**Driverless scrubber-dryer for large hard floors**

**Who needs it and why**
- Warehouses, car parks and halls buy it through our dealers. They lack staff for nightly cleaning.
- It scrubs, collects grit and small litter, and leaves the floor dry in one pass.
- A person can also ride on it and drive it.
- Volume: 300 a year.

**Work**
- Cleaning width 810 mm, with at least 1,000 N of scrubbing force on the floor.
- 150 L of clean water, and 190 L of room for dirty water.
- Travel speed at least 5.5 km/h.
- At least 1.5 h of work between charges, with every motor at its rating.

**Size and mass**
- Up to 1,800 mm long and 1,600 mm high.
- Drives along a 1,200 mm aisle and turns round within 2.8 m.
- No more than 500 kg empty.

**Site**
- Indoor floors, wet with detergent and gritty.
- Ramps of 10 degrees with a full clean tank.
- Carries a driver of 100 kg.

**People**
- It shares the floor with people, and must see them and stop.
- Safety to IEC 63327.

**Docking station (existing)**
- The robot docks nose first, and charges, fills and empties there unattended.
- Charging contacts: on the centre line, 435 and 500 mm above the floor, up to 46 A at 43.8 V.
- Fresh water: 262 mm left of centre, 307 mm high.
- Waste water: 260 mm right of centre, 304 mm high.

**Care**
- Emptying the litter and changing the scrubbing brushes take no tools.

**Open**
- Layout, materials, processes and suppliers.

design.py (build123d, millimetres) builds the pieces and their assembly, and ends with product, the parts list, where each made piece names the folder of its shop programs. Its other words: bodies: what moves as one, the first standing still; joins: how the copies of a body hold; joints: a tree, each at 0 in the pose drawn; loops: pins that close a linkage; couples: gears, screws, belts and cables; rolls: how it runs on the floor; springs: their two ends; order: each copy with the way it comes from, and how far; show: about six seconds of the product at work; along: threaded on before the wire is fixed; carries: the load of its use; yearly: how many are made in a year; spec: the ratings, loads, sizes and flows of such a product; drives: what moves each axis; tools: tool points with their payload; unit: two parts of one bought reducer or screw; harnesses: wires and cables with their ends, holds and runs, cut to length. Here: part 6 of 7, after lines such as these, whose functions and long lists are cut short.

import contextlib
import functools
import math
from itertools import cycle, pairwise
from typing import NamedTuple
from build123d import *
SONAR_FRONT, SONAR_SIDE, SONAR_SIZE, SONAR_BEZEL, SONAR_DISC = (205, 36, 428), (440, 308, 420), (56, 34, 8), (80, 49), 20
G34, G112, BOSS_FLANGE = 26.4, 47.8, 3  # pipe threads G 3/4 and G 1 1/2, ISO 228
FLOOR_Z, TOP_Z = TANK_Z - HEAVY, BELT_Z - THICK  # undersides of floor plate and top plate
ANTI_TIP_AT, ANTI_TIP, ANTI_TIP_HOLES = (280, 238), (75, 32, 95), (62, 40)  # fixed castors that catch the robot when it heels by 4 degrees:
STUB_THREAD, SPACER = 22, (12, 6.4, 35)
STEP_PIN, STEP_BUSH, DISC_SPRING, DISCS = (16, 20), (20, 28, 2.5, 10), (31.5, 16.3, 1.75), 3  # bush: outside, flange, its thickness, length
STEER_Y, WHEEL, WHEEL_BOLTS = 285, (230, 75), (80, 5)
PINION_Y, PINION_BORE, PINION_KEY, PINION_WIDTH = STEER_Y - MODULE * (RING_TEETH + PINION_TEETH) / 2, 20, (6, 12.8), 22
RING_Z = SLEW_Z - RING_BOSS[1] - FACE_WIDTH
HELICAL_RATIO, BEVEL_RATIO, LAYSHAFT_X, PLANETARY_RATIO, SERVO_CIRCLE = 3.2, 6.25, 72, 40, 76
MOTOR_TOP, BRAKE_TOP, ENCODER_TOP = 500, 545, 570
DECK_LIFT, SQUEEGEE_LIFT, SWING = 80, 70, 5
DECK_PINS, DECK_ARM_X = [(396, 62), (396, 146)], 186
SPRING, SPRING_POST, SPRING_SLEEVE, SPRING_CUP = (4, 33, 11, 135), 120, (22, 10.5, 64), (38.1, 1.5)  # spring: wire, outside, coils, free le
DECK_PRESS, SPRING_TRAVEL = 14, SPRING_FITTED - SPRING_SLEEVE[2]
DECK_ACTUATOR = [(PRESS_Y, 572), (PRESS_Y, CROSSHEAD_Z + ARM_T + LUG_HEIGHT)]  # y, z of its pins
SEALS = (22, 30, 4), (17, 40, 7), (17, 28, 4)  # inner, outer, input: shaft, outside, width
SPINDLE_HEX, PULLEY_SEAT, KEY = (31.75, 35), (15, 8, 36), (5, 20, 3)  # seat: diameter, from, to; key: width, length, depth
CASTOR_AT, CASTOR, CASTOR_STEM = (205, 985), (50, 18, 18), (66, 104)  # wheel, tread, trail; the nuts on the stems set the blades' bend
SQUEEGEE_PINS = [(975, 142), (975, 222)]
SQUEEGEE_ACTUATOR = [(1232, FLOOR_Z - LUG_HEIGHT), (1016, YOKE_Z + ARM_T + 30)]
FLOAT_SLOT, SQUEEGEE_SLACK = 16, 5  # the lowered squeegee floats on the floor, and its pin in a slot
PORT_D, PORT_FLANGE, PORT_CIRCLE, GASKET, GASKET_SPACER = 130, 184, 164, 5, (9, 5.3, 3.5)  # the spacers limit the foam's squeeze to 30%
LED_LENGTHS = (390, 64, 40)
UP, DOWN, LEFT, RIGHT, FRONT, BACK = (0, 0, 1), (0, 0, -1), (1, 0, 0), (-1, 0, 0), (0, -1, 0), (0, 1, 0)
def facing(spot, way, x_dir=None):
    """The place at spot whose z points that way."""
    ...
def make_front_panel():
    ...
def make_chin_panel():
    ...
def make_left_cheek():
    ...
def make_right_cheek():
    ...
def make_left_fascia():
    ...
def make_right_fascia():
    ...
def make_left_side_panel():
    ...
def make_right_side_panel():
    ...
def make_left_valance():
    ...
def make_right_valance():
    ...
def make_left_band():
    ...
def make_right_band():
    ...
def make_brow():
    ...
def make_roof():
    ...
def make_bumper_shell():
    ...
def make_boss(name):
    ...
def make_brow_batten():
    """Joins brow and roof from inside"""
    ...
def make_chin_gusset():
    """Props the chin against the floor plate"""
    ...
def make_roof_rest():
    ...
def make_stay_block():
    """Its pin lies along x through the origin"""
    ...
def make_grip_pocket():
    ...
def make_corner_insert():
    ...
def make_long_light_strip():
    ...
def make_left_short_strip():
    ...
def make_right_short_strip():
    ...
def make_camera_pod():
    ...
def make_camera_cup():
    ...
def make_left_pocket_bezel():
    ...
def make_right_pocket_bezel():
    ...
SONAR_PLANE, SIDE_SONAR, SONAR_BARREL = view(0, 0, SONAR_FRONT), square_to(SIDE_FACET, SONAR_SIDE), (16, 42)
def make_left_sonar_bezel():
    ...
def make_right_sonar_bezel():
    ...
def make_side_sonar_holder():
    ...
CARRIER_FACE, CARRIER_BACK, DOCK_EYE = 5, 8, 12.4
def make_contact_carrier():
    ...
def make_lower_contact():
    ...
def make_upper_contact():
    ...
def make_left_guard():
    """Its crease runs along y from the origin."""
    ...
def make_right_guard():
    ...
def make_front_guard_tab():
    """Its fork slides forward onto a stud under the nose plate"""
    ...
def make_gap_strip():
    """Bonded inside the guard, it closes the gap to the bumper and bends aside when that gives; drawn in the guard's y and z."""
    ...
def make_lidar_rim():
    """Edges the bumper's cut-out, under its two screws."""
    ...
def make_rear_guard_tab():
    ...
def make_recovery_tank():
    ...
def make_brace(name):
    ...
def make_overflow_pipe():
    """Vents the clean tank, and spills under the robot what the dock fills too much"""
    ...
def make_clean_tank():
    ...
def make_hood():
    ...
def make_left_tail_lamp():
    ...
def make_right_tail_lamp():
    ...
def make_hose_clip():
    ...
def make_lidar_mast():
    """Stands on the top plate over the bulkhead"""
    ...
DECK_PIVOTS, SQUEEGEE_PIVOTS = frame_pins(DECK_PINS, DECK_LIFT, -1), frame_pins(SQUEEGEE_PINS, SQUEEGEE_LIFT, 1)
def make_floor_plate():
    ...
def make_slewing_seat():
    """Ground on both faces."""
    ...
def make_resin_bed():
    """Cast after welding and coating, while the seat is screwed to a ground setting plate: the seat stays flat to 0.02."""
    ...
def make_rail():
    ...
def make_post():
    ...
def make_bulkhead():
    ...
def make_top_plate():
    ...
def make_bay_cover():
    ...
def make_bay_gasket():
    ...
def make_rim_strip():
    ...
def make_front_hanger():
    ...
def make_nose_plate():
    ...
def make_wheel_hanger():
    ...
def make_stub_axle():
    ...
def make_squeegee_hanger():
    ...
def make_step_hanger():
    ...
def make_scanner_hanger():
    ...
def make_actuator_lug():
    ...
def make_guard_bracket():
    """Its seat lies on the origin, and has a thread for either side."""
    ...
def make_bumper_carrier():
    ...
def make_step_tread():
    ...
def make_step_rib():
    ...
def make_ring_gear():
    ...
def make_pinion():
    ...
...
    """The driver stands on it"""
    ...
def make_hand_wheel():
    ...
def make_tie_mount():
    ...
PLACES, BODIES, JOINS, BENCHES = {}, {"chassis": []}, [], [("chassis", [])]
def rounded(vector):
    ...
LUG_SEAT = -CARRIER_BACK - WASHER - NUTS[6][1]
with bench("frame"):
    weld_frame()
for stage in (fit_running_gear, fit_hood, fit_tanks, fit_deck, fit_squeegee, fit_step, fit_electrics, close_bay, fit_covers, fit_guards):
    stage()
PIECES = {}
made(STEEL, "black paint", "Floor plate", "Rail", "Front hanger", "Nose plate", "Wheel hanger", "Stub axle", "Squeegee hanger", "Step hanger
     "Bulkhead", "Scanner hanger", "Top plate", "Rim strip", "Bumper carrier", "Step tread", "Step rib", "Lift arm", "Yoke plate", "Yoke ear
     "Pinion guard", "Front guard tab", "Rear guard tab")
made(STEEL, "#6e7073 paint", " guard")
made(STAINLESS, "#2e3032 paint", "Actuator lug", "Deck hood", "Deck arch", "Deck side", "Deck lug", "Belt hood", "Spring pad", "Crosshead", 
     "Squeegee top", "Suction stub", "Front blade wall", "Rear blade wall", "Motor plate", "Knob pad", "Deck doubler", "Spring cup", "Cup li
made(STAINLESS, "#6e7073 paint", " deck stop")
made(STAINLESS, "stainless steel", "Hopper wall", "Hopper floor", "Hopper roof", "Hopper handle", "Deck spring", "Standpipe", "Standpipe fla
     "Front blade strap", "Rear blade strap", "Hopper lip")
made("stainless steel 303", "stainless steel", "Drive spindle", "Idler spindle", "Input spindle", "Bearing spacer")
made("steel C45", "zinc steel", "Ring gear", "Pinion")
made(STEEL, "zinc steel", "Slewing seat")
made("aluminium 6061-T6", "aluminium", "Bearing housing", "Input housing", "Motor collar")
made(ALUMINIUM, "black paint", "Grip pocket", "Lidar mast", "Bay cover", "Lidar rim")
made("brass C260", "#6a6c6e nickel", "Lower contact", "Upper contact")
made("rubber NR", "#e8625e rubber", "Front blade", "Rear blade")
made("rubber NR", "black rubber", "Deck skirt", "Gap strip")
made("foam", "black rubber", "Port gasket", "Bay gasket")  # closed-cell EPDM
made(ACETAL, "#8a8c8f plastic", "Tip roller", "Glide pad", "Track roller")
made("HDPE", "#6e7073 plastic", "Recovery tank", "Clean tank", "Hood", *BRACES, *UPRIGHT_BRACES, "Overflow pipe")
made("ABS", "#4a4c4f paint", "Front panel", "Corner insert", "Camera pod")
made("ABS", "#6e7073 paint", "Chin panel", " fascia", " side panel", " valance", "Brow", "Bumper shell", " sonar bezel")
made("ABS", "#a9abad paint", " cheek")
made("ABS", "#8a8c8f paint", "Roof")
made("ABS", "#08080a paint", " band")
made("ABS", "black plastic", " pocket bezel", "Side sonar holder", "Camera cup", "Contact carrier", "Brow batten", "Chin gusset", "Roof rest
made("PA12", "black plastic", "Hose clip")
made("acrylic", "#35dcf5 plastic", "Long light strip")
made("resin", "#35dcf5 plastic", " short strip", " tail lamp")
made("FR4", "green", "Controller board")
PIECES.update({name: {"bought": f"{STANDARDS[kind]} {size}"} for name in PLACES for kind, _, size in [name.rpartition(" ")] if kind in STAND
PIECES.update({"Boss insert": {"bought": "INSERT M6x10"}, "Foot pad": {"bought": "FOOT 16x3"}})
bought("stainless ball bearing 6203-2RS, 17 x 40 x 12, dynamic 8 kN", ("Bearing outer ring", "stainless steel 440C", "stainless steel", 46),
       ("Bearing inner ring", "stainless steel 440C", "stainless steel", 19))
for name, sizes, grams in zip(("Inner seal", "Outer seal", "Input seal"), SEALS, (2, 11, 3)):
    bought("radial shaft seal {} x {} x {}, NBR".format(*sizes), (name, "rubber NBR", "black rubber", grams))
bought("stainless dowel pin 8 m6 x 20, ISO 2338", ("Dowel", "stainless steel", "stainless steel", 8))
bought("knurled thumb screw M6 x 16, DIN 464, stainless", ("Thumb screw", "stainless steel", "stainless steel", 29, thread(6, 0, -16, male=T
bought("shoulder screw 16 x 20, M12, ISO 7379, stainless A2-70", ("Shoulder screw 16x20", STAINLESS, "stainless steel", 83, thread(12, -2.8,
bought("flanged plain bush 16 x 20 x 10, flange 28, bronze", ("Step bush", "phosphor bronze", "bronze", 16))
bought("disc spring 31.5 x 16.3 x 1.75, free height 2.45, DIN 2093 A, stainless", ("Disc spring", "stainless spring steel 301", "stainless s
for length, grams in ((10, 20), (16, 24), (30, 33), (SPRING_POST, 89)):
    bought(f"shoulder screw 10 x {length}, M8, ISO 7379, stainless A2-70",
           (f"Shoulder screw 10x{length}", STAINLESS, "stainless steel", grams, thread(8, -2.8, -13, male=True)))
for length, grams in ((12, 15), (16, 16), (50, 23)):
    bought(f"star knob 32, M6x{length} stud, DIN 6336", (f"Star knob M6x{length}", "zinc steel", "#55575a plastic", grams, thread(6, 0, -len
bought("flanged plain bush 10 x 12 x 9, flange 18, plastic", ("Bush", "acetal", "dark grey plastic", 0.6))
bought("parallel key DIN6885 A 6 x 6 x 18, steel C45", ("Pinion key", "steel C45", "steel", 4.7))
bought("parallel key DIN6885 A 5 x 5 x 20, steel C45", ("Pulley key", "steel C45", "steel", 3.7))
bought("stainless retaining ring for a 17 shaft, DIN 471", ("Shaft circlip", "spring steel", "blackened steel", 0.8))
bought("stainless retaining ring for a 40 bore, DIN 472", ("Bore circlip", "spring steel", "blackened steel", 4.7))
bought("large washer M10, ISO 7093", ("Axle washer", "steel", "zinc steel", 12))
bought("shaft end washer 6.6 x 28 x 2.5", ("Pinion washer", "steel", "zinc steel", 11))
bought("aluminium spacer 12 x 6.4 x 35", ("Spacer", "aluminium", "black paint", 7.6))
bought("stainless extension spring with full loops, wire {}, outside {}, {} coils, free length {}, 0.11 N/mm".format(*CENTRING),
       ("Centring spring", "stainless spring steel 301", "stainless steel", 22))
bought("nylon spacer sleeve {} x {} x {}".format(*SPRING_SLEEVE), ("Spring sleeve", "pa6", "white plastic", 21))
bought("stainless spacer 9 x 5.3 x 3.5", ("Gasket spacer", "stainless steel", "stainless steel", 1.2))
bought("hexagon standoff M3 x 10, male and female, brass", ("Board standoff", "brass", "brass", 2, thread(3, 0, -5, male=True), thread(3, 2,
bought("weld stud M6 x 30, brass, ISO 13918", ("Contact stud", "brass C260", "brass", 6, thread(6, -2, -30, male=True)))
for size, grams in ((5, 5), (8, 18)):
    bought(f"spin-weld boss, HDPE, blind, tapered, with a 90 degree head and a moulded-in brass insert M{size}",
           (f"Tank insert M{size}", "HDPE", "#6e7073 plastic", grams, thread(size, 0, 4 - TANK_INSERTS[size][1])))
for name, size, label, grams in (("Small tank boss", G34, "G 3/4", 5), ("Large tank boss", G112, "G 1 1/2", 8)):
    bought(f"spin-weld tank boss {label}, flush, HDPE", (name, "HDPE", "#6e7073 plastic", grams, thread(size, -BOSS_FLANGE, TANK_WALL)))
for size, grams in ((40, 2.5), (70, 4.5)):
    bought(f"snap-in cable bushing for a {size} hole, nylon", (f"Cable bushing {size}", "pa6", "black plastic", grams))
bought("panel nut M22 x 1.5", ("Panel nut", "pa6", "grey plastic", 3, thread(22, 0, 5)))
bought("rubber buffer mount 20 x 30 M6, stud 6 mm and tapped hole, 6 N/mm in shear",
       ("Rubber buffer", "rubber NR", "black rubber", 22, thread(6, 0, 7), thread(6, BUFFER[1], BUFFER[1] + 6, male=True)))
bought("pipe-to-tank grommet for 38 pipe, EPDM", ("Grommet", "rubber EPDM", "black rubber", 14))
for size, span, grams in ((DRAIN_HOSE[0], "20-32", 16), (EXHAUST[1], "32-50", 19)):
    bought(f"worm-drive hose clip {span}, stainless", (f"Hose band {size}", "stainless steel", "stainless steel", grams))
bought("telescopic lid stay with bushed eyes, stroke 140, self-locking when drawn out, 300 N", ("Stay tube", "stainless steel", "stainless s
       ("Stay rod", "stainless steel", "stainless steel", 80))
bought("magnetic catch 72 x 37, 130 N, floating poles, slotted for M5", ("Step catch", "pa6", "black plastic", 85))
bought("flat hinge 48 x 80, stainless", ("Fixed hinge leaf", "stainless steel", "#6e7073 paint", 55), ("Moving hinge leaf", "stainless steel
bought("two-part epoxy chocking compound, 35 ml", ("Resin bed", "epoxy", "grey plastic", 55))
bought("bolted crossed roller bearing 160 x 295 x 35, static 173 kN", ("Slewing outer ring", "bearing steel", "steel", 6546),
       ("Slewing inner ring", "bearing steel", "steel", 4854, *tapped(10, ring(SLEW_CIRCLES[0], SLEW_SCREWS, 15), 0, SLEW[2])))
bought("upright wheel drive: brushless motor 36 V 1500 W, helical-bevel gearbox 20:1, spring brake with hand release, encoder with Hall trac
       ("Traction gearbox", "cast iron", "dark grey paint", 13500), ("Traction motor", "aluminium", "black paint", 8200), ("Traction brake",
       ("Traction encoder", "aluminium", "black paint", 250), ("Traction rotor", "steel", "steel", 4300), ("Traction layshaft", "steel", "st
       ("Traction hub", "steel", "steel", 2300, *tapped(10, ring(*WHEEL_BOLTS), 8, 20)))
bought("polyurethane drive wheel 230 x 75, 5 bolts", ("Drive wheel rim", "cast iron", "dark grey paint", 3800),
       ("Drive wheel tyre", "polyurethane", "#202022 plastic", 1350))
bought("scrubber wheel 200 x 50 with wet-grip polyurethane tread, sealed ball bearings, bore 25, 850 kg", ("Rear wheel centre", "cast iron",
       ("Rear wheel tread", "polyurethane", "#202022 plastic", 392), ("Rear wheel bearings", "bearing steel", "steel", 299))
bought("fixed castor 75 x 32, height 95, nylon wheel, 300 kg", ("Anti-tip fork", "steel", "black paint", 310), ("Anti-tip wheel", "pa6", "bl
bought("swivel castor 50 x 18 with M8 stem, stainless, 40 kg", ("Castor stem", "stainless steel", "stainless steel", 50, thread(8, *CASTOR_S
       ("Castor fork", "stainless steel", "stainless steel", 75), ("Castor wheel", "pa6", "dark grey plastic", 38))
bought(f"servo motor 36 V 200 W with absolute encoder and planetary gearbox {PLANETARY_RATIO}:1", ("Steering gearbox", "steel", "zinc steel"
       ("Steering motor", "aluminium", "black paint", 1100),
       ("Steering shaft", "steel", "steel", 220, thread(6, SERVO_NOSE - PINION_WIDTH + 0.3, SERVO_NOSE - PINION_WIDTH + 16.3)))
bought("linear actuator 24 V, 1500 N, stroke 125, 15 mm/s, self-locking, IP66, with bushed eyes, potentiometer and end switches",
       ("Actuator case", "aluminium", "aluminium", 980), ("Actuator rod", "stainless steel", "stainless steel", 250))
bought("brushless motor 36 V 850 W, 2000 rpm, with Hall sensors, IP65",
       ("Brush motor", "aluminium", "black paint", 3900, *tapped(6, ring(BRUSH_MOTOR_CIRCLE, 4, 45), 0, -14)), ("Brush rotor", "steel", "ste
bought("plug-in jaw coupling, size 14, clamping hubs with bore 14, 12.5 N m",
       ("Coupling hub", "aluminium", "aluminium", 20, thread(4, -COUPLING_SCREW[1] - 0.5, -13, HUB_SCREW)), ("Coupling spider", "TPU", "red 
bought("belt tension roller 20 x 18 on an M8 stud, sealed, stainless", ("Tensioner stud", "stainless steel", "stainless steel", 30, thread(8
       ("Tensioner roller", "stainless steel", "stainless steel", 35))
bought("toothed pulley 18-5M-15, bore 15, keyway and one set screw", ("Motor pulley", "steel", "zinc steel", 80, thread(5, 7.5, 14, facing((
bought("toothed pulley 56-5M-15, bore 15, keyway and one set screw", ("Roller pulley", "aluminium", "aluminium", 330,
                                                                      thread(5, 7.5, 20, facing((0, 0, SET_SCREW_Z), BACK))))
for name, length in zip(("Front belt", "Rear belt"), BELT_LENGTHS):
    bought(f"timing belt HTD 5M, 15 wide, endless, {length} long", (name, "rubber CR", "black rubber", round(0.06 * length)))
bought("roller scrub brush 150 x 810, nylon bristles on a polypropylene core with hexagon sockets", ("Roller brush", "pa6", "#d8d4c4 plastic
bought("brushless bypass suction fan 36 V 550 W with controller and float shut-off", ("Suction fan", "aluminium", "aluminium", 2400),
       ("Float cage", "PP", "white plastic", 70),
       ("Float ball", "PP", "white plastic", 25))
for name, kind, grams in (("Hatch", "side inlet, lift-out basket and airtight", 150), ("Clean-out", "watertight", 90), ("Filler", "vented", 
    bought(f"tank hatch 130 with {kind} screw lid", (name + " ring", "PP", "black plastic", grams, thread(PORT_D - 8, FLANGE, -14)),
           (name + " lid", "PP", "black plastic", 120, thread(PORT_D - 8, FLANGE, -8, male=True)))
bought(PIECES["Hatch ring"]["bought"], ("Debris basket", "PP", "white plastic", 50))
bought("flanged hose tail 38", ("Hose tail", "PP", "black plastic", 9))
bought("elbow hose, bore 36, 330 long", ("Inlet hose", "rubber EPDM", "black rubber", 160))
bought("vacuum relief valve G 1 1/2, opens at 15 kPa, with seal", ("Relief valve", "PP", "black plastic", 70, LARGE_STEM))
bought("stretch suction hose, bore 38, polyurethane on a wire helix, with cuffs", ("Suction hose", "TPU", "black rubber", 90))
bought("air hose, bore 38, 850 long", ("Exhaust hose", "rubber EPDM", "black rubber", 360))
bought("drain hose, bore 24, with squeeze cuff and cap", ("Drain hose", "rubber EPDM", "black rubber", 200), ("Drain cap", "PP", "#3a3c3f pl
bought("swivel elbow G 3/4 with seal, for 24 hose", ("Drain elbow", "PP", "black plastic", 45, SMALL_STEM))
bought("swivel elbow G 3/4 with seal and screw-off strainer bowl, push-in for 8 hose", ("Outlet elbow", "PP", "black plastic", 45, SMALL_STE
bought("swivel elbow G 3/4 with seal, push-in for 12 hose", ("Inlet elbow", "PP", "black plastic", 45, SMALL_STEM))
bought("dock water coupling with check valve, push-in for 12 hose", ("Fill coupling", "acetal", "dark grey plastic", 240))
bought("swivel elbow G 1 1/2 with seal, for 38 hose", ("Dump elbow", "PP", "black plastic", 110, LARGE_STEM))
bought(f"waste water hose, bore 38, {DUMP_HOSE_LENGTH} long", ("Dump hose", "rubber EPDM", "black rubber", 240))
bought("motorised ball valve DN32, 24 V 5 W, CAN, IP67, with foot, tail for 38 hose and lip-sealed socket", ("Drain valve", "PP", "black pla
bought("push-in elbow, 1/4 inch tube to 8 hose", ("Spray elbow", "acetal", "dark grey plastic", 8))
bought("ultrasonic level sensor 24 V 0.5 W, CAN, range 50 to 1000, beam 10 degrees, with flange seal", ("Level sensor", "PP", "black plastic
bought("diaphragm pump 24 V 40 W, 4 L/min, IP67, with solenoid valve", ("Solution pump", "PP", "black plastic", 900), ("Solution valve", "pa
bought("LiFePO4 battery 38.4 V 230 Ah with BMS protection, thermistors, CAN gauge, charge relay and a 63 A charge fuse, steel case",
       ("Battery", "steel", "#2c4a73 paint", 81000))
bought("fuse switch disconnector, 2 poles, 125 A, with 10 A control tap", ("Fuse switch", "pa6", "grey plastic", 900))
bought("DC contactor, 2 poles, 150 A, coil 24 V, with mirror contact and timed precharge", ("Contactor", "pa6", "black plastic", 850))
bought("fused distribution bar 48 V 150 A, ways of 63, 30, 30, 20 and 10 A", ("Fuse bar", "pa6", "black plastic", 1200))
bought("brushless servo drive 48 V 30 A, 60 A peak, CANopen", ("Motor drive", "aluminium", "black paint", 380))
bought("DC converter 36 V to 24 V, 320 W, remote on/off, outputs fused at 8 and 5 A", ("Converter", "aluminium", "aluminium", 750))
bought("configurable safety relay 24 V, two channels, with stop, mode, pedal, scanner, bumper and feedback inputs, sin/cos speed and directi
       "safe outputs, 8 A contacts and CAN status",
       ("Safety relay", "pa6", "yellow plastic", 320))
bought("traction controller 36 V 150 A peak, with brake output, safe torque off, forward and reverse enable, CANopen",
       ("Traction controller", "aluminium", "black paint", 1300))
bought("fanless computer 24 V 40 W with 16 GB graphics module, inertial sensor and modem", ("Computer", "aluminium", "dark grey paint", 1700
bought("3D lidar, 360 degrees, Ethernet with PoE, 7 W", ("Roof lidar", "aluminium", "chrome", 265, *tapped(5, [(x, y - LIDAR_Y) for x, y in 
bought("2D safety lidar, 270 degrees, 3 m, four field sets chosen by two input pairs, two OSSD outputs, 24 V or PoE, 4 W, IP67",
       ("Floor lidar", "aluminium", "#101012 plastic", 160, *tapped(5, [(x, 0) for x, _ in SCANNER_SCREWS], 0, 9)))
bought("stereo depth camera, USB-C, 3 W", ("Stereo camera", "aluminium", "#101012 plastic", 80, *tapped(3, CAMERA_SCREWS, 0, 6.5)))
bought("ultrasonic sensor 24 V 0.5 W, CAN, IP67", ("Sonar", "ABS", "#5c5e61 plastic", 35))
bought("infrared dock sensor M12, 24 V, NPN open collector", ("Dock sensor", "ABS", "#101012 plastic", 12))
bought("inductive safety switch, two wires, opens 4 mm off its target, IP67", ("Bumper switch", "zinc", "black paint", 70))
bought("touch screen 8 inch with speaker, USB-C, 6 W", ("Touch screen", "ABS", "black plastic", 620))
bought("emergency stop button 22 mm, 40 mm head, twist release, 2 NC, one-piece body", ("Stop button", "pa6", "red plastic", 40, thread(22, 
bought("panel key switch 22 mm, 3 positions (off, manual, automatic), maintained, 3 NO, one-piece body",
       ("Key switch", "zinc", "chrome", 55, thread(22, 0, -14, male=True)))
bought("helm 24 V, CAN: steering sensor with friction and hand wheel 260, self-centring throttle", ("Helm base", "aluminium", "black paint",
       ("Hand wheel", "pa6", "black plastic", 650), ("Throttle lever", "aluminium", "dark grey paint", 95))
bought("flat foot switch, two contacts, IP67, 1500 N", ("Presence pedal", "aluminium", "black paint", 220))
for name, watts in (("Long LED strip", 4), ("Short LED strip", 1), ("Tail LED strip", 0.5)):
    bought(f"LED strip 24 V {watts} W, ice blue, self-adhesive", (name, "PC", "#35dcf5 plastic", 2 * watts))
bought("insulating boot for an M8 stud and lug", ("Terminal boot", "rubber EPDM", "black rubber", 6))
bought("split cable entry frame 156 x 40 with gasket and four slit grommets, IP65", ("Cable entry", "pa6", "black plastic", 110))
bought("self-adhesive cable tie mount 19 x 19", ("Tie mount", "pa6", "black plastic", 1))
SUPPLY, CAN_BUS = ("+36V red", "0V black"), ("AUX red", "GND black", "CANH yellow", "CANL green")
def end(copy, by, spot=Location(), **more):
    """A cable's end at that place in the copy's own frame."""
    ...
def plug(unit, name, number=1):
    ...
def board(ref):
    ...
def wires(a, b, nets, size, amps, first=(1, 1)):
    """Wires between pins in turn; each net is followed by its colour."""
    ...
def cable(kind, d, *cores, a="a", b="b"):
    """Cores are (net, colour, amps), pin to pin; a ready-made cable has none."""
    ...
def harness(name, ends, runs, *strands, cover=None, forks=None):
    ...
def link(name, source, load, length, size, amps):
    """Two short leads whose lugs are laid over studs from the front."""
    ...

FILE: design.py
def wire_power():
    heavy = wires("a", "b", SUPPLY, "50 mm2 flex", 100)
    harness("Battery leads", [end("Battery-1", "SB175", BATTERY_SOCKET), plug("Fuse switch", "in")], [["a", 225, [240, 355, 470], "b"]], *heavy)
    link("Switched leads", ("Fuse switch", "out"), ("Contactor", "in"), 120, "50 mm2 flex", 100)
    link("Bar feed", ("Contactor", "out"), ("Fuse bar", "in"), 112, "50 mm2 flex", 100)
    link("Traction feed", ("Fuse bar", "traction"), ("Traction controller", "power"), 115, "16 mm2 flex", 45)
    for k, amps in ((1, 23), (2, 23), (3, 7)):
        harness(f"Drive feed {k}", [plug("Fuse bar", str(k)), plug("Motor drive", "power", k)], [["a", 73, "b"]], *wires("a", "b", SUPPLY, "4 mm2 flex", amps))
    harness("Converter feed", [plug("Fuse switch", "tap"), plug("Converter", "in")], [["a", 135, [125, 385, 690], "b"]], *wires("a", "b", SUPPLY, "AWG16", 8))
    for source, name, load, run, amps in (("Safety relay", "board", board("J1"), ["a", 345, [-45, 380, 830], [-130, 380, 930], "b"], 7),
                                          ("Converter", "computer", plug("Computer", "power"), ["a", 265, [60, 380, 830], [125, 370, 920], "b"], 3),
                                          ("Converter", "relay", plug("Safety relay", "power"), ["a", 120, [-18, 380, 560], "b"], 7.5)):
        harness(f"Supply to {name}", [plug(source, name), load], [run], *wires("a", "b", ("+24V red", "GND black"), "AWG16", amps))
    rings = {name: {**end(f"Contact stud-{k}", "ring M6", Pos(0, 0, LUG_SEAT - 1 - CARRIER_FACE)), "out": list(LEFT), "row": list(BACK)} for name,
             k in (("minus", 1), ("plus", 3))}
    harness("Charging leads", {"pack": end("Battery-1", "ferrule", CHARGE_SOCKET, pitch=13), **rings},
            [["pack", 315, [185, 330, 385], "charge", 97, "fork"], ["fork", 175, "plus"], ["fork", 165, "minus"]],
            *wires("pack", "plus", ["CHARGE red"], "16 mm2 flex", 46), *wires("pack", "minus", ["0V black"], "16 mm2 flex", 46, (2, 1)),
            forks={"fork": {"at": [150, 115, 455], "along": list(FRONT)}})


def wire_motors():
    phases = ("U brown", "V black", "W grey")
    feedback = ("+5V red", "0V black", "A white", "B yellow", "HA green", "HB violet", "HC pink", "BRAKE+ orange", "BRAKE- blue")
    harness("Traction motor", {"power": plug("Traction controller", "motor"), "signal": plug("Traction controller", "signal"),
                               "relay": plug("Safety relay", "speed"), "motor": end("Traction encoder-1", "mould", Pos(0, 0, ENCODER_TOP + 15))},
            [["power", 53, "fork"], ["signal", 65, "fork"],
             {"via": ["relay", 235, [-80, 345, 720], "watch", 245, [-60, 400, 940], [-20, 395, 1005], "fork"], "cover": "twisted"},
             ["fork", 480, [0, STEER_Y - 5, 900], "motor"]],
            *wires("power", "motor", phases, "10 mm2 flex", 38), *wires("signal", "motor", feedback, "AWG22 flex", 1, (1, 4)),
            *wires("relay", "motor", ("SAFE5V red", "SAFE0V black", "SIN+ white", "SIN- brown", "COS+ green", "COS- yellow"), "AWG24 flex", 0.1, (1, 13)),
            forks={"fork": {"at": [0, 365, 1012], "along": list(FRONT)}})
    for k, side in ((1, 1), (2, -1)):
        cores = [(*p.split()[:1], p.split()[1] + " 4 mm2", 21) for p in phases] + [(n, c + " 0.25 mm2", 0.02) for n,
                                                                                     c in zip(("+5V", "0V", "HA", "HB", "HC"),
                                                                                              ("red", "blue", "white", "yellow", "green"))]
        run = ["a", 625, [130, 400, 500], [250, 310, 470], [325, 338, 340], "b"] if side > 0 else ["a", 560, [-230, 300, 470], [-322, 338, 350], "b"]
        harness(f"Brush motor {k}", [plug("Motor drive", "motor", k), end(f"Brush motor-{k}", "mould", MOTOR_LEAD)], [run],
                cable("3x4 + 5x0.25 screened robot cable", 10.5, *cores))
    cores = [(*p.split()[:1], p.split()[1] + " 1 mm2", 6) for p in phases] + [(n, c + " 0.25 mm2", 0.1) for n,
                                                                              c in zip(("+5V", "0V", "DATA+", "DATA-"), ("red", "blue", "white", "yellow"))]
    harness("Steering motor", [plug("Motor drive", "motor", 3), end("Steering motor-1", "mould", SERVO_LEAD)],
            [["a", 320, [-165, 380, 485], "servo", 205, [-150, 118, 537], "b"]],
            cable("3x1 + 4x0.25 screened cable", 8, *cores))
    lifts = [cable("5x0.5 flex cable", 6, (n + "_A", "red", 3), (n + "_B", "black", 3), ("+3V3", "yellow", 0.01), (n + "_POT", "blue", 0.01), ("GND", "white", 0.01),
                   a=ref, b=name)
             for n, ref, name in (("DECK", "J2", "deck"), ("SQ", "J3", "squeegee"))]
    harness("Lifts and pump", {**{ref: board(ref) for ref in ("J2", "J3", "J4")}, "deck": end("Actuator case-1", "mould", ACTUATOR_LEAD),
                               "squeegee": end("Actuator case-2", "mould", ACTUATOR_LEAD), "pump": plug("Solution pump", "power")},
            [["J2", 180, [-180, 405, 940], "bar"], ["J3", 180, [-208, 405, 940], "bar"], ["J4", 185, [-235, 405, 940], "bar"], ["bar", 360, [-203, 420, 650], "foot"],
             ["foot", 280, [-170, 425, 440], [-115, 410, 510], "deck"], ["foot", 285, [-160, 440, 390], [-142, 436, 340], [-138, 470, 312], "keel 1", 180, "keel 2"],
             ["keel 2", 155, [-22, 745, 305], "pump"], ["keel 2", 210, "keel 3", 295, "keel 4", 180, [85, 1215, 275], "squeegee"]],
            *lifts, cable("4x0.5 cable", 5.6, ("WET", "red", 1.7), ("PUMP", "black", 1.7), ("WET", "brown", 0.3), ("VALVE", "blue", 0.3), a="J4", b="pump"))
    harness("Suction fan", {"power": plug("Fuse bar", "fan"), "J11": board("J11"), "motor": end("Suction fan-1", "mould", FAN_LEAD)},
            [["power", 285, [-105, 425, 1000], "fan"], ["J11", 230, [-240, 395, 1060], [-160, 400, 1085], "fan"], ["fan", 185, [-160, 440, 1195], "motor"]],
            *wires("power", "motor", SUPPLY, "AWG12 silicone", 15), *wires("J11", "motor", ("FAN white", "GND black"), "AWG24", 0.01, (1, 3)))


def wire_controls():
    nodes = {"right": plug("Motor drive", "can", 2), "steer": plug("Motor drive", "can", 3), "relay": plug("Safety relay", "can"), "J7": board("J7"),
             "drive": plug("Traction controller", "can"), "brain": plug("Computer", "can"), "left": plug("Motor drive", "can", 1),
             "pack": end("Battery-1", "M8 3", DATA_SOCKET)}
    runs = [["right", 125, [-203, 395, 630], "steer"], ["steer", 105, [-140, 400, 660], "relay"], ["relay", 410, [-135, 405, 830], [-115, 410, 990], "J7"],
            ["J7", 150, [-85, 395, 1005], "drive"], ["drive", 260, [60, 395, 935], "brain"], ["brain", 370, [150, 410, 830], "left"],
            ["left", 190, [145, 385, 580], "pack"]]
    harness("CAN bus", nodes, runs, *(w for run in runs for w in wires(run[0], run[-1], (*CAN_BUS[2:], CAN_BUS[1]), "AWG26", 0.05)), cover="twisted")
    harness("Contactor coil", [plug("Safety relay", "coil"), plug("Contactor", "coil")], [["a", 390, [90, 345, 760], "b"]],
            *wires("a", "b", ("COIL+ red", "COIL- black", "MIRROR1 white", "MIRROR2 white"), "AWG20", 0.5), cover="sleeve")
    harness("Drive enable", [plug("Safety relay", "drive"), plug("Traction controller", "enable")], [["a", 345, [-62, 360, 900], "b"]],
            *wires("a", "b", ("STO1 orange", "STO2 orange", "FORWARD white", "REVERSE yellow", "GND black"), "AWG22", 0.05), cover="sleeve")
    harness("Pedal and rear scanner", {"a": plug("Safety relay", "pedal"), "b": end("Presence pedal-1", "mould", PEDAL_LEAD), "relay": plug("Safety relay", "rear"),
                                       "field": end("Floor lidar-2", "M8 8", SCANNER_STOP)},
            [["a", 155, "pedal drop"], ["relay", 180, [-122, 425, 560], "pedal drop"],
             ["pedal drop", 245, [-154, 442, 340], [-157, 474, 314], "pedal 1", 180, "pedal 2", 235, "pedal 3", 320, "pedal 4"], ["pedal 4", 235, [-85, 1300, 275], "b"],
             ["pedal 4", 195, [-50, 1280, 290], "astern", 150, [-85, 1285, 160], "field"]],
            cable("4x0.25 flex cable", 4.5, *((f"PEDAL{k + 1}", colour, 0.05) for k, colour in enumerate(("brown", "white", "blue", "black")))),
            cable("4x0.25 cable", 4.5, ("OSSD3", "black", 0.05), ("OSSD4", "white", 0.05), ("GND", "blue", 0.2), ("+24V", "brown", 0.2), a="relay", b="field"))
    tail = facing((0, 30, SWITCH_HIGH / 2), BACK, LEFT)
    harness("Bumper switches", {"relay": plug("Safety relay", "bumper"), "left": end("Bumper switch-1", "lead", tail), "right": end("Bumper switch-2", "lead", tail),
                                "field": end("Floor lidar-1", "M8 8", SCANNER_STOP)},
            [["relay", 335, [-125, 318, 612], [-170, 215, 510], "bumper"],
             ["bumper", 305, [-150, 130, 375], [-60, 72, 358], "crossing", 410, [45, 70, 358], [80, 80, 375], [95, 112, 340], [95, 125, 200], [85, 135, 150], "left"],
             ["bumper", 435, [-95, 112, 340], [-95, 125, 200], [-85, 135, 150], "right"], ["bumper", 375, [-102, 116, 340], [-112, 135, 215], "field"]],
            *wires("relay", "field", ("OSSD1 black", "OSSD2 white", "GND blue"), "AWG24", 0.05, (5, 1)),
            *wires("relay", "field", ("FIELD_A1 grey", "FIELD_A2 pink", "FIELD_B1 green", "FIELD_B2 yellow"), "AWG24", 0.02, (8, 5)),
            *wires("relay", "left", ("S31 brown", "S32 blue"), "AWG22", 0.05), *wires("relay", "right", ("S41 brown", "S42 blue"), "AWG22", 0.05, (3, 1)), cover="sleeve")
    back, strip = facing((0, 0, -BUTTON_DEPTH), DOWN, LEFT), facing((0, 0, 0), DOWN, LEFT)
    loops = [[f"S{channel}{k + 1}", a, b, "AWG22 orange", 0.05] for channel, (p, q) in ((1, (1, 2)), (2, (3, 4)))
             for k, (a, b) in enumerate(((f"relay.{p}", f"stop 1.{p}"), (f"stop 1.{q}", f"stop 2.{p}"), (f"stop 2.{q}", f"relay.{q}")))]
    harness("Console", {"relay": plug("Safety relay", "stops"), "J6": board("J6"), "J10": board("J10"), "key": end("Key switch-1", "JST XH 6", back),
                        "converter": plug("Converter", "remote"),
                        **{f"stop {k}": end(f"Stop button-{k}", "JST XH 4", back) for k in (1, 2)},
                        **{f"lamp {k}": end(f"Tail LED strip-{k}", "lead", strip, pitch=2) for k in (1, 2)}, "helm": end("Helm base-1", "M8 4", HELM_LEAD),
                        **{f"level {k}": end(f"Level sensor-{k}", "M8 4", LEVEL_LEAD) for k in (1, 2)}},
            [["relay", 445, [-65, 415, 830], [-80, 400, 1060], "console"], ["J6", 275, [-200, 380, 1060], [-100, 395, 1085], "console"],
             ["J10", 200, [-150, 390, 1060], [-95, 398, 1085], "console"], ["converter", 435, [-25, 400, 830], [-72, 385, 1040], "console"],
             ["console", 395, [-72, 450, 1198], [-64, 708, 1186], "fork"], ["fork", 380, [200, 810, 1160], "stop 1"], ["fork", 280, [-230, 810, 1165], "stop 2"],
             ["fork", 185, "key"], ["fork", 455, [250, 790, 1280], "lamp 1"], ["fork", 360, [-260, 790, 1280], "lamp 2"],
             ["fork", 255, [-10, 880, 1146], [0, 925, 1147], [0, 940, 1158], "tail"],
             ["tail", 165, "helm"], ["tail", 145, "level 2"], ["fork", 240, [-150, 795, 1165], [-205, 825, 1135], "level 1"]],
            *loops, *wires("converter", "key", ("KEY1 violet", "KEY2 violet"), "AWG22", 0.05),
            *wires("relay", "key", ("MANUAL1 grey", "MANUAL2 grey", "AUTO1 pink", "AUTO2 pink"), "AWG22", 0.05, (5, 3)),
            *(w for hop in (("level 1", "J10"), ("J10", "helm"), ("helm", "level 2")) for w in wires(*hop, CAN_BUS, "AWG26", 0.05)),
            *(w for k in (1, 2) for w in wires("J6", f"lamp {k}", ("AUX red", "TAIL blue"), "AWG24", 0.03, (2 * k - 1, 1))),
            cover="sleeve", forks={"fork": {"at": [-52, 750, 1182], "along": list(BACK)}, "tail": {"at": [0, 975, 1160], "along": list(BACK)}})


def wire_sensors():
    back = facing((0, 0, -SONAR_SIZE[2] - SONAR_BARREL[1]), DOWN, LEFT)
    for name, ref, number, trunk in (("left", "J8", 1, ["J8", 160, [-125, 425, 1095], "lintel 1", 290, "lintel 2", 290, [300, 420, 1060], "left post 1"]),
                                     ("right", "J9", 3, ["J9", 145, [-295, 410, 975], "right post 1"])):
        runs = [trunk, [f"{name} post 1", 270, f"{name} post 2"], [f"{name} post 2", 330, "side"], [f"{name} post 2", 320, f"{name} corner", 160, "front"]]
        nodes = {ref: board(ref), "front": end(f"Sonar-{number}", "M8 4", back), "side": end(f"Sonar-{number + 1}", "M8 4", back)}
        if name == "right":
            nodes["valve"] = end("Drain valve-1", "M8 4", DUMP_LEAD)
            runs.append(["right post 2", 220, "drain", 240, [-358, 422, 340], [-356, 390, 298], "valve"])
        harness(f"Sensors {name}", nodes, runs, *(w for hop in pairwise(nodes) for w in wires(*hop, CAN_BUS, "AWG24", 0.25)), cover="twisted")
    strips = {f"{kind} {k}": end(f"{kind} LED strip-{k}", "solder", Pos(side * reach, 0, 2), pitch=2.5)
              for kind, reach in (("Long", 8 - LED_LENGTHS[0] / 2), ("Short", LED_LENGTHS[1] / 2 - 6)) for k, side in ((1, 1), (2, -1))}
    lit = ("AUX red", "FRONT blue")
    harness("Front lights", {"J5": board("J5"), "dock": end("Dock sensor-1", "lead", facing((0, 0, -30), DOWN, LEFT)), **strips},
            [["J5", 300, [-200, 280, 1060], "lights", 295, [-60, 110, 920], "breast 1", 165, "breast 2"], ["breast 2", 230, [0, 65, 570], "dock"],
             *(run for k in (1, 2) for run in (["breast 2", 145, f"Long {k}"], [f"Long {k}", 190, f"Short {k}"]))],
            *(w for k in (1, 2) for w in wires("J5", f"Long {k}", lit, "AWG24", 0.2, (2 * k - 1, 1)) + wires(f"Long {k}", f"Short {k}", lit, "AWG24", 0.05)),
            *wires("J5", "dock", (*CAN_BUS[:2], "DOCK white"), "AWG24", 0.02, (5, 1)), cover="tape")
    for k, run in ((1, ["a", 215, "camera 1", 135, "lens", 150, "b"]), (2, ["a", 230, "camera 2", 265, [70, 160, 1050], "b"])):
        harness(f"Camera {k}", [plug("Computer", f"camera {k}"), end(f"Stereo camera-{k}", "USB-C", facing((0, 0, 0), DOWN, LEFT))], [run], cable("USB cable", 4))
    harness("Screen", [plug("Computer", "screen"), end("Touch screen-1", "USB-C", facing((0, 0, -COLLAR), DOWN, LEFT))],
            [["a", 320, [120, 345, 1090], [-20, 385, 1085], "screen", 550, [-56, 450, 1205], [-52, 708, 1198], [-30, 800, 1160], "b"]], cable("USB cable", 4))
    harness("Roof lidar", [plug("Computer", "lidar"), end("Roof lidar-1", "M8 4", LIDAR_LEAD)],
            [["a", 250, [90, 355, 1085], [-10, 395, 1090], "lidar", 395, [-42, 460, 1215], [-15, 640, 1260], "b"]], cable("Cat6 patch cable", 5))
    harness("Floor lidar", [plug("Computer", "scanner"), end("Floor lidar-1", "M8 4", SCANNER_LEAD)],
            [["a", 255, "scanner 1", 270, "scanner 2", 500, [170, 205, 470], [105, 118, 380], [100, 110, 330], [105, 135, 215], "b"]], cable("Cat6 patch cable", 5))


def lay_hoses():
    hose = cable("PU hose 8x5.5", 8)
    harness("Clean water", [end("Outlet elbow-1", "fitting", SPIGOT * Pos(0, 0, ELBOW_REACH)), plug("Solution pump", "in")],
            [["a", 175, "b"]], hose)
    harness("Dock water", [plug("Fill coupling", "out"), end("Inlet elbow-1", "fitting", SPIGOT * Pos(0, 0, ELBOW_REACH))],
            [["a", 210, [240, 350, 312], "fill 1", 210, "fill 2", 180, "fill 3", 136, "b"]], cable("PU hose 12x8", 12))
    harness("Solution", [end("Solution valve-1", "fitting", Pos(0, 0, 48)), end("Spray elbow-1", "fitting", SPRAY_INLET)],
            [["a", 390, [10, 555, 280], "b"]], hose)


for loom in (wire_power, wire_motors, wire_controls, wire_sensors, lay_hoses):
    loom()


# ---- Motion
def hinge(name, on_body, moves, at, axis=LEFT, **more):
    return {"name": name, "type": "hinge", "on": on_body, "moves": moves, "at": rounded(at), "axis": rounded(axis), **more}


def slide(*where, **more):
    return {**hinge(*where, **more), "type": "slide"}


def loop(first, second, at):
    return {"between": [first, second], "at": rounded(at), "axis": list(LEFT)}

def lift(name, carried, driven, pivots, pins, actuator, height, overtravel, give):
    """The joints and loops of four parallel arms and their actuator, which runs on when its load has reached the floor."""
    base, tip = (Vector(0, *p) for p in actuator)
    stroke = round((tip + Vector(0, 0, height) - base).length - (tip - base).length, 1)
    arms = [(f"{name} arm {k + 1}", (0, *pivots[k % 2]), (0, *pins[k % 2])) for k in range(4)]
    joints = [hinge(name + " actuator", "chassis", name + " actuator", base),
              slide(name + " lift", name + " actuator", name + " rod", tip, (base - tip).normalized(), range=[-overtravel, -stroke], after={give: 0}),
              *(hinge(arm, "chassis", arm, pivot) for arm, pivot, _ in arms), hinge(name + " pin", arms[0][0], carried, arms[0][2])]
    return joints, [loop(name + " rod", driven, tip), *(loop(arm, carried, pin) for arm, _, pin in arms[1:])]


DECK_JOINTS, DECK_LOOPS = lift("deck", "deck", "crosshead", DECK_PIVOTS, DECK_PINS, DECK_ACTUATOR, DECK_LIFT, DECK_PRESS, "deck float")
SQUEEGEE_JOINTS, SQUEEGEE_LOOPS = lift("squeegee", "yoke", "float pin", SQUEEGEE_PIVOTS, SQUEEGEE_PINS, SQUEEGEE_ACTUATOR, SQUEEGEE_LIFT, SQUEEGEE_SLACK,
                                       "squeegee float.slide")
SQUEEGEE_STROKE, STEP_FOLD = SQUEEGEE_JOINTS[1]["range"][1], 94
RAISED, LOWERED, PRESSED = (dict(zip(("deck lift", "deck float", "squeegee lift", "squeegee float.slide"), pose))
                            for pose in ((DECK_LIFT, 0, SQUEEGEE_STROKE, 0), (0, 0, 0, 0), (-DECK_PRESS, DECK_PRESS, -SQUEEGEE_SLACK, SQUEEGEE_SLACK)))


def copies(name, piece):
    return [spot * piece for spot in PLACES[name]]


if __name__ == "__main__":
    assembly = Compound(children=[
        *copies("Floor plate", make_floor_plate()),  # Floor plate
        *copies("Rail", make_rail()),  # Rail
        *copies("Front hanger", make_front_hanger()),  # Front hanger
        *copies("Nose plate", make_nose_plate()),  # Nose plate
        *copies("Wheel hanger", make_wheel_hanger()),  # Wheel hanger
        *copies("Stub axle", make_stub_axle()),  # Stub axle
        *copies("Squeegee hanger", make_squeegee_hanger()),  # Squeegee hanger
        *copies("Step hanger", make_step_hanger()),  # Step hanger
        *copies("Scanner hanger", make_scanner_hanger()),  # Scanner hanger
        *copies("Guard bracket", make_guard_bracket()),  # Guard bracket
        *copies("Actuator lug", make_actuator_lug()),  # Actuator lug
        *copies("Post", make_post()),  # Post
        *copies("Bulkhead", make_bulkhead()),  # Bulkhead
        *copies("Top plate", make_top_plate()),  # Top plate
        *copies("Rim strip", make_rim_strip()),  # Rim strip
        *copies("Tie mount", make_tie_mount()),  # Tie mount
        *copies("Cable bushing 40", make_cable_bushing(40)),  # Cable bushing 40
        *copies("Cable bushing 70", make_cable_bushing(70)),  # Cable bushing 70
        *copies("Rear wheel bearings", make_rear_wheel_bearings()),  # Rear wheel bearings
        *copies("Rear wheel centre", make_rear_wheel_centre()),  # Rear wheel centre
        *copies("Rear wheel tread", make_rear_wheel_tread()),  # Rear wheel tread
        *copies("Axle washer", make_axle_washer()),  # Axle washer
        *copies("Cap screw M10x20", make_cap_screw(10, 20)),  # Cap screw M10x20
        *copies("Resin bed", make_resin_bed()),  # Resin bed
        *copies("Slewing seat", make_slewing_seat()),  # Slewing seat
        *copies("Slewing outer ring", make_slewing_outer_ring()),  # Slewing outer ring
        *copies("Slewing inner ring", make_slewing_inner_ring()),  # Slewing inner ring
        *copies("Cap screw M10x40", make_cap_screw(10, 40)),  # Cap screw M10x40
        *copies("Ring gear", make_ring_gear()),  # Ring gear
        *copies("Countersunk screw M10x45", make_countersunk_screw(10, 45)),  # Countersunk screw M10x45
        *copies("Steering gearbox", make_steering_gearbox()),  # Steering gearbox
        *copies("Steering motor", make_steering_motor()),  # Steering motor
        *copies("Steering shaft", make_steering_shaft()),  # Steering shaft
        *copies("Cap screw M6x20", make_cap_screw(6, 20)),  # Cap screw M6x20
        *copies("Pinion key", make_key(PINION_KEY[0], 18)),  # Pinion key
        *copies("Pinion", make_pinion()),  # Pinion
        *copies("Pinion washer", make_pinion_washer()),  # Pinion washer
        *copies("Cap screw M6x16", make_cap_screw(6, 16)),  # Cap screw M6x16
        *copies("Traction gearbox", make_traction_gearbox()),  # Traction gearbox
        *copies("Traction motor", make_traction_motor()),  # Traction motor
        *copies("Traction brake", make_traction_brake()),  # Traction brake
        *copies("Traction encoder", make_traction_encoder()),  # Traction encoder
        *copies("Traction rotor", make_traction_rotor()),  # Traction rotor
        *copies("Traction layshaft", make_traction_layshaft()),  # Traction layshaft
        *copies("Traction hub", make_traction_hub()),  # Traction hub
        *copies("Drive wheel rim", make_drive_wheel_rim()),  # Drive wheel rim
        *copies("Drive wheel tyre", make_drive_wheel_tyre()),  # Drive wheel tyre
        *copies("Cap screw M12x30", make_cap_screw(12, 30)),  # Cap screw M12x30
        *copies("Pinion guard", make_pinion_guard()),  # Pinion guard
        *copies("Cap screw M5x10", make_cap_screw(5, 10)),  # Cap screw M5x10
        *copies("Hood", make_hood()),  # Hood
        *copies("Tank insert M5", make_tank_insert(5)),  # Tank insert M5
        *copies("Tank insert M8", make_tank_insert(8)),  # Tank insert M8
        *copies("Touch screen", make_touch_screen()),  # Touch screen
        *copies("Button screw M5x12", make_button_screw(5, 12)),  # Button screw M5x12
        *copies("Stop button", make_stop_button()),  # Stop button
        *copies("Key switch", make_key_switch()),  # Key switch
        *copies("Panel nut", make_panel_nut()),  # Panel nut
        *copies("Tail LED strip", make_led_strip(LED_LENGTHS[2], 8)),  # Tail LED strip
        *copies("Left tail lamp", make_left_tail_lamp()),  # Left tail lamp
        *copies("Right tail lamp", make_right_tail_lamp()),  # Right tail lamp
        *copies("Cap screw M8x20", make_cap_screw(8, 20)),  # Cap screw M8x20
        *copies("Battery", make_battery()),  # Battery
        *copies("Recovery tank", make_recovery_tank()),  # Recovery tank
        *copies("Lower brace", make_brace("Lower brace")),  # Lower brace
        *copies("Upper brace", make_brace("Upper brace")),  # Upper brace
        *copies("Shelf brace", make_brace("Shelf brace")),  # Shelf brace
        *copies("Sump brace", make_brace("Sump brace")),  # Sump brace
        *copies("Level sensor", make_level_sensor()),  # Level sensor
        *copies("Cap screw M8x25", make_cap_screw(8, 25)),  # Cap screw M8x25
        *copies("Clean tank", make_clean_tank()),  # Clean tank
        *copies("Drain elbow", make_drain_elbow()),  # Drain elbow
        *copies("Outlet elbow", make_outlet_elbow()),  # Outlet elbow
        *copies("Drain valve", make_drain_valve()),  # Drain valve
        *copies("Dump elbow", make_dump_elbow()),  # Dump elbow
        *copies("Dump hose", make_dump_hose()),  # Dump hose
        *copies("Inlet elbow", make_inlet_elbow()),  # Inlet elbow
        *copies("Grommet", make_grommet()),  # Grommet
        *copies("Standpipe", make_standpipe()),  # Standpipe
        *copies("Standpipe flange", make_standpipe_flange()),  # Standpipe flange
        *copies("Cap screw M6x12", make_cap_screw(6, 12)),  # Cap screw M6x12
        *copies("Port gasket", make_port_gasket()),  # Port gasket
        *copies("Gasket spacer", make_spacer(*GASKET_SPACER)),  # Gasket spacer
        *copies("Suction fan", make_suction_fan()),  # Suction fan
        *copies("Float cage", make_float_cage()),  # Float cage
        *copies("Float ball", make_float_ball()),  # Float ball
        *copies("Button screw M5x16", make_button_screw(5, 16)),  # Button screw M5x16
        *copies("Exhaust hose", make_exhaust_hose()),  # Exhaust hose
        *copies("Hose band 44", make_hose_band(44)),  # Hose band 44
        *copies("Hatch ring", make_hatch_ring(strainer=True)),  # Hatch ring
        *copies("Hatch lid", make_hatch_lid()),  # Hatch lid
        *copies("Filler ring", make_hatch_ring()),  # Filler ring
        *copies("Filler lid", make_hatch_lid(vent=6)),  # Filler lid
        *copies("Hose clip", make_hose_clip()),  # Hose clip
        *copies("Drain hose", make_drain_hose()),  # Drain hose
        *copies("Drain cap", make_drain_cap()),  # Drain cap
        *copies("Hose band 30", make_hose_band(30)),  # Hose band 30
        *copies("Helm base", make_helm_base()),  # Helm base
        *copies("Hand wheel", make_hand_wheel()),  # Hand wheel
        *copies("Actuator case", make_actuator_case()),  # Actuator case
        *copies("Actuator rod", make_actuator_rod()),  # Actuator rod
        *copies("Shoulder screw 10x30", make_shoulder_screw(10, 30)),  # Shoulder screw 10x30
        *copies("Lock nut M8", make_lock_nut(8)),  # Lock nut M8
        *copies("Crosshead", make_crosshead()),  # Crosshead
        *copies("Spring cup", make_spring_cup()),  # Spring cup
        *copies("Cup lid", make_cup_lid()),  # Cup lid
        *copies("Deck hood", make_deck_hood()),  # Deck hood
        *copies("Spray bar", make_spray_bar()),  # Spray bar
        *copies("Spray nipple", make_spray_nipple()),  # Spray nipple
        *copies("Spray elbow", make_spray_elbow()),  # Spray elbow
        *copies("Deck arch", make_deck_arch()),  # Deck arch
        *copies("Deck lug", make_deck_lug()),  # Deck lug
        *copies("Deck doubler", make_deck_doubler()),  # Deck doubler
        *copies("Spring pad", make_spring_pad()),  # Spring pad
        *copies("Left deck stop", make_left_deck_stop()),  # Left deck stop
        *copies("Right deck stop", make_right_deck_stop()),  # Right deck stop
        *copies("Deck side", make_deck_side()),  # Deck side
        *copies("Belt hood", make_belt_hood()),  # Belt hood
        *copies("Bearing housing", make_bearing_housing()),  # Bearing housing
        *copies("Input housing", make_input_housing()),  # Input housing
        *copies("Bearing outer ring", make_bearing_outer_ring()),  # Bearing outer ring
        *copies("Bearing inner ring", make_bearing_inner_ring()),  # Bearing inner ring
        *copies("Bearing spacer", make_bearing_spacer()),  # Bearing spacer
        *copies("Bore circlip", make_bore_circlip()),  # Bore circlip
        *copies("Drive spindle", make_drive_spindle()),  # Drive spindle
        *copies("Shaft circlip", make_shaft_circlip()),  # Shaft circlip
        *copies("Countersunk screw M6x12", make_countersunk_screw(6, 12)),  # Countersunk screw M6x12
        *copies("Idler spindle", make_idler_spindle()),  # Idler spindle
        *copies("Deck skirt", make_deck_skirt()),  # Deck skirt
        *copies("Washer M5", make_washer(5)),  # Washer M5
        *copies("Brush motor", make_brush_motor()),  # Brush motor
        *copies("Brush rotor", make_brush_rotor()),  # Brush rotor
        *copies("Washer M6", make_washer(6)),  # Washer M6
        *copies("Motor pulley", make_motor_pulley()),  # Motor pulley
        *copies("Set screw M5x8", make_set_screw(5, 8)),  # Set screw M5x8
        *copies("Pulley key", make_key(*KEY[:2])),  # Pulley key
        *copies("Roller pulley", make_roller_pulley()),  # Roller pulley
        *copies("Front belt", make_belt(0)),  # Front belt
        *copies("Roller brush", make_roller_brush()),  # Roller brush
        *copies("Rear belt", make_belt(1)),  # Rear belt
        *copies("Spring sleeve", make_spacer(*SPRING_SLEEVE)),  # Spring sleeve
        *copies("Deck spring", make_deck_spring()),  # Deck spring
        *copies("Shoulder screw 10x120", make_shoulder_screw(10, SPRING_POST)),  # Shoulder screw 10x120
        *copies("Lift arm", make_lift_arm()),  # Lift arm
        *copies("Bush", make_bush()),  # Bush
        *copies("Shoulder screw 10x10", make_shoulder_screw(10, 10)),  # Shoulder screw 10x10
        *copies("Hopper wall", make_hopper_wall()),  # Hopper wall
        *copies("Hopper floor", make_hopper_floor()),  # Hopper floor
        *copies("Hopper roof", make_hopper_roof()),  # Hopper roof
        *copies("Hopper handle", make_hopper_handle()),  # Hopper handle
        *copies("Star knob M6x12", make_star_knob(6, 12)),  # Star knob M6x12
        *copies("Yoke plate", make_yoke_plate()),  # Yoke plate
        *copies("Yoke ear", make_yoke_ear()),  # Yoke ear
        *copies("Slotted lug", make_slotted_lug()),  # Slotted lug
        *copies("Glide pad", make_glide_pad()),  # Glide pad
        *copies("Swing plate", make_swing_plate()),  # Swing plate
        *copies("Track roller", make_track_roller()),  # Track roller
        *copies("Nut M8", make_nut(8)),  # Nut M8
        *copies("Thin nut M8", make_nut(8, 0, NUTS[8][0], 4)),  # Thin nut M8
        *copies("Suction hose", make_suction_hose()),  # Suction hose
        *copies("Squeegee top", make_squeegee_top()),  # Squeegee top
        *copies("Suction stub", make_suction_stub()),  # Suction stub
        *copies("Front blade wall", make_strip(0, 0)),  # Front blade wall
        *copies("Rear blade wall", make_strip(1, 0)),  # Rear blade wall
        *copies("Front blade", make_strip(0, 1)),  # Front blade
        *copies("Front blade strap", make_strip(0, 2)),  # Front blade strap
        *copies("Rear blade", make_strip(1, 1)),  # Rear blade
        *copies("Rear blade strap", make_strip(1, 2)),  # Rear blade strap
        *copies("Tip roller", make_tip_roller()),  # Tip roller
        *copies("Star knob M6x16", make_star_knob(6, 16)),  # Star knob M6x16
        *copies("Step catch", make_step_catch()),  # Step catch
        *copies("Step tread", make_step_tread()),  # Step tread
        *copies("Step rib", make_step_rib()),  # Step rib
        *copies("Fuse switch", make_unit("Fuse switch")),  # Fuse switch
        *copies("Contactor", make_unit("Contactor")),  # Contactor
        *copies("Fuse bar", make_unit("Fuse bar")),  # Fuse bar
        *copies("Motor drive", make_unit("Motor drive")),  # Motor drive
        *copies("Converter", make_unit("Converter")),  # Converter
        *copies("Safety relay", make_unit("Safety relay")),  # Safety relay
        *copies("Traction controller", make_unit("Traction controller")),  # Traction controller
        *copies("Computer", make_unit("Computer")),  # Computer
        *copies("Solution pump", make_unit("Solution pump")),  # Solution pump
        *copies("Solution valve", make_solution_valve()),  # Solution valve
        *copies("Fill coupling", make_unit("Fill coupling")),  # Fill coupling
        *copies("Board standoff", make_board_standoff()),  # Board standoff
        *copies("Controller board", make_controller_board()),  # Controller board
        *copies("Cap screw M3x8", make_cap_screw(3, 8)),  # Cap screw M3x8
        *copies("Cap screw M4x10", make_cap_screw(4, 10)),  # Cap screw M4x10
        *copies("Spacer", make_spacer(*SPACER)),  # Spacer
        *copies("Floor lidar", make_floor_lidar()),  # Floor lidar
        *copies("Cap screw M5x50", make_cap_screw(5, 50)),  # Cap screw M5x50
        *copies("Bumper switch", make_bumper_switch()),  # Bumper switch
        *copies("Cap screw M5x25", make_cap_screw(5, 25)),  # Cap screw M5x25
        *copies("Lidar mast", make_lidar_mast()),  # Lidar mast
        *copies("Roof lidar", make_roof_lidar()),  # Roof lidar
        *copies("Bay gasket", make_bay_gasket()),  # Bay gasket
        *copies("Bay cover", make_bay_cover()),  # Bay cover
        *copies("Cable entry", make_cable_entry()),  # Cable entry
        *copies("Terminal boot", make_terminal_boot()),  # Terminal boot
        *copies("Front panel", make_front_panel()),  # Front panel
        *copies("Front boss", make_boss("Front boss")),  # Front boss
        *copies("Boss insert", make_boss_insert()),  # Boss insert
        *copies("Nose boss", make_boss("Nose boss")),  # Nose boss
        *copies("Chin panel", make_chin_panel()),  # Chin panel
        *copies("Chin gusset", make_chin_gusset()),  # Chin gusset
        *copies("Camera pod", make_camera_pod()),  # Camera pod
        *copies("Camera cup", make_camera_cup()),  # Camera cup
        *copies("Stereo camera", make_stereo_camera()),  # Stereo camera
        *copies("Long light strip", make_long_light_strip()),  # Long light strip
        *copies("Left short strip", make_left_short_strip()),  # Left short strip
        *copies("Right short strip", make_right_short_strip()),  # Right short strip
        *copies("Long LED strip", make_led_strip(LED_LENGTHS[0], 4)),  # Long LED strip
        *copies("Short LED strip", make_led_strip(LED_LENGTHS[1], 8)),  # Short LED strip
        *copies("Contact carrier", make_contact_carrier()),  # Contact carrier
        *copies("Lower contact", make_lower_contact()),  # Lower contact
        *copies("Contact stud", make_contact_stud()),  # Contact stud
        *copies("Nut M6", make_nut(6)),  # Nut M6
        *copies("Lock nut M6", make_lock_nut(6)),  # Lock nut M6
        *copies("Upper contact", make_upper_contact()),  # Upper contact
        *copies("Dock sensor", make_dock_sensor()),  # Dock sensor
        *copies("Left cheek", make_left_cheek()),  # Left cheek
        *copies("Cheek boss", make_boss("Cheek boss")),  # Cheek boss
        *copies("Cheek foot", make_boss("Cheek foot")),  # Cheek foot
        *copies("Corner insert", make_corner_insert()),  # Corner insert
        *copies("Left sonar bezel", make_left_sonar_bezel()),  # Left sonar bezel
        *copies("Sonar", make_sonar()),  # Sonar
        *copies("Left fascia", make_left_fascia()),  # Left fascia
        *copies("Left pocket bezel", make_left_pocket_bezel()),  # Left pocket bezel
        *copies("Fascia foot", make_boss("Fascia foot")),  # Fascia foot
        *copies("Left side panel", make_left_side_panel()),  # Left side panel
        *copies("Side boss", make_boss("Side boss")),  # Side boss
        *copies("Side foot", make_boss("Side foot")),  # Side foot
        *copies("Side sonar holder", make_side_sonar_holder()),  # Side sonar holder
        *copies("Left valance", make_left_valance()),  # Left valance
        *copies("Valance boss", make_boss("Valance boss")),  # Valance boss
        *copies("Tail boss", make_boss("Tail boss")),  # Tail boss
        *copies("Left band", make_left_band()),  # Left band
        *copies("Band boss", make_boss("Band boss")),  # Band boss
        *copies("Right cheek", make_right_cheek()),  # Right cheek
        *copies("Right sonar bezel", make_right_sonar_bezel()),  # Right sonar bezel
        *copies("Right fascia", make_right_fascia()),  # Right fascia
        *copies("Right pocket bezel", make_right_pocket_bezel()),  # Right pocket bezel
        *copies("Right side panel", make_right_side_panel()),  # Right side panel
        *copies("Right valance", make_right_valance()),  # Right valance
        *copies("Right band", make_right_band()),  # Right band
        *copies("Cap screw M6x30", make_cap_screw(6, 30)),  # Cap screw M6x30
        *copies("Grip pocket", make_grip_pocket()),  # Grip pocket
        *copies("Cap screw M5x8", make_cap_screw(5, 8)),  # Cap screw M5x8
        *copies("Roof", make_roof()),  # Roof
        *copies("Brow batten", make_brow_batten()),  # Brow batten
        *copies("Brow", make_brow()),  # Brow
        *copies("Stay block", make_stay_block()),  # Stay block
        *copies("Roof rest", make_roof_rest()),  # Roof rest
        *copies("Foot pad", make_foot_pad()),  # Foot pad
        *copies("Moving hinge leaf", make_moving_hinge_leaf()),  # Moving hinge leaf
        *copies("Fixed hinge leaf", make_fixed_hinge_leaf()),  # Fixed hinge leaf
        *copies("Lock nut M5", make_lock_nut(5)),  # Lock nut M5
        *copies("Stay tube", make_stay_tube()),  # Stay tube
        *copies("Stay rod", make_stay_rod()),  # Stay rod
        *copies("Bumper shell", make_bumper_shell()),  # Bumper shell
        *copies("Bumper carrier", make_bumper_carrier()),  # Bumper carrier
        *copies("Lidar rim", make_lidar_rim()),  # Lidar rim
        *copies("Rubber buffer", make_rubber_buffer()),  # Rubber buffer
        *copies("Left guard", make_left_guard()),  # Left guard
        *copies("Front guard tab", make_front_guard_tab()),  # Front guard tab
        *copies("Rear guard tab", make_rear_guard_tab()),  # Rear guard tab
        *copies("Gap strip", make_gap_strip()),  # Gap strip
        *copies("Right guard", make_right_guard()),  # Right guard
        *copies("Star knob M6x50", make_star_knob(6, 50)),  # Star knob M6x50
        *copies("Anti-tip fork", make_anti_tip_fork()),  # Anti-tip fork
        *copies("Anti-tip wheel", make_castor_wheel(*ANTI_TIP[:2], 12)),  # Anti-tip wheel
        *copies("Dowel", make_dowel()),  # Dowel
        *copies("Middle brace", make_brace("Middle brace")),  # Middle brace
        *copies("Small tank boss", make_tank_boss(G34)),  # Small tank boss
        *copies("Large tank boss", make_tank_boss(G112)),  # Large tank boss
        *copies("Clean-out ring", make_hatch_ring()),  # Clean-out ring
        *copies("Clean-out lid", make_hatch_lid()),  # Clean-out lid
        *copies("Inner seal", make_shaft_seal(*SEALS[0])),  # Inner seal
        *copies("Outer seal", make_shaft_seal(*SEALS[1])),  # Outer seal
        *copies("Input seal", make_shaft_seal(*SEALS[2])),  # Input seal
        *copies("Shoulder screw 10x16", make_shoulder_screw(10, 16)),  # Shoulder screw 10x16
        *copies("Shoulder screw 16x20", make_shoulder_screw(*STEP_PIN)),  # Shoulder screw 16x20
        *copies("Castor wheel", make_castor_wheel(*CASTOR[:2], 6)),  # Castor wheel
        *copies("Cap screw M6x6", make_cap_screw(6, 6)),  # Cap screw M6x6
        *copies("Relief valve", make_relief_valve()),  # Relief valve
        *copies("Overflow pipe", make_overflow_pipe()),  # Overflow pipe
        *copies("Inlet hose", make_inlet_hose()),  # Inlet hose
        *copies("Hose tail", make_hose_tail()),  # Hose tail
        *copies("Debris basket", make_debris_basket()),  # Debris basket
        *copies("Throttle lever", make_throttle_lever()),  # Throttle lever
        *copies("Motor plate", make_motor_plate()),  # Motor plate
        *copies("Motor collar", make_motor_collar()),  # Motor collar
        *copies("Coupling hub", make_coupling_hub()),  # Coupling hub
        *copies("Coupling spider", make_coupling_spider()),  # Coupling spider
        *copies("Input spindle", make_input_spindle()),  # Input spindle
        *copies("Tensioner stud", make_tensioner_stud()),  # Tensioner stud
        *copies("Tensioner roller", make_tensioner_roller()),  # Tensioner roller
        *copies("Thumb screw", make_thumb_screw()),  # Thumb screw
        *copies("Hopper lip", make_hopper_lip()),  # Hopper lip
        *copies("Centring spring", make_centring_spring()),  # Centring spring
        *copies("Knob pad", make_knob_pad()),  # Knob pad
        *copies("Castor stem", make_castor_stem()),  # Castor stem
        *copies("Castor fork", make_castor_fork()),  # Castor fork
        *copies("Step bush", make_step_bush()),  # Step bush
        *copies("Disc spring", make_disc_spring()),  # Disc spring
        *copies("Washer M16", make_washer(16)),  # Washer M16
        *copies("Presence pedal", make_presence_pedal()),  # Presence pedal
    ])

product = {
    "name": "Autonomous scrubber-dryer 810",
    "yearly": 300,

    "pieces": PIECES,
    "bodies": BODIES,
    "joins": JOINS,
    "joints": [
        hinge("steering", "chassis", "drive unit", (0, STEER_Y, FLOOR_Z), UP, range=[-90, 90]),
        hinge("pinion", "chassis", "pinion", (0, PINION_Y, RING_Z), UP),
        hinge("traction", "drive unit", "drive wheel", (0, STEER_Y, AXLE_Z)),
        hinge("layshaft", "drive unit", "layshaft", (LAYSHAFT_X, STEER_Y, GEAR_Z[0]), UP),
        hinge("traction rotor", "drive unit", "traction rotor", (0, STEER_Y, MOTOR_TOP), UP),
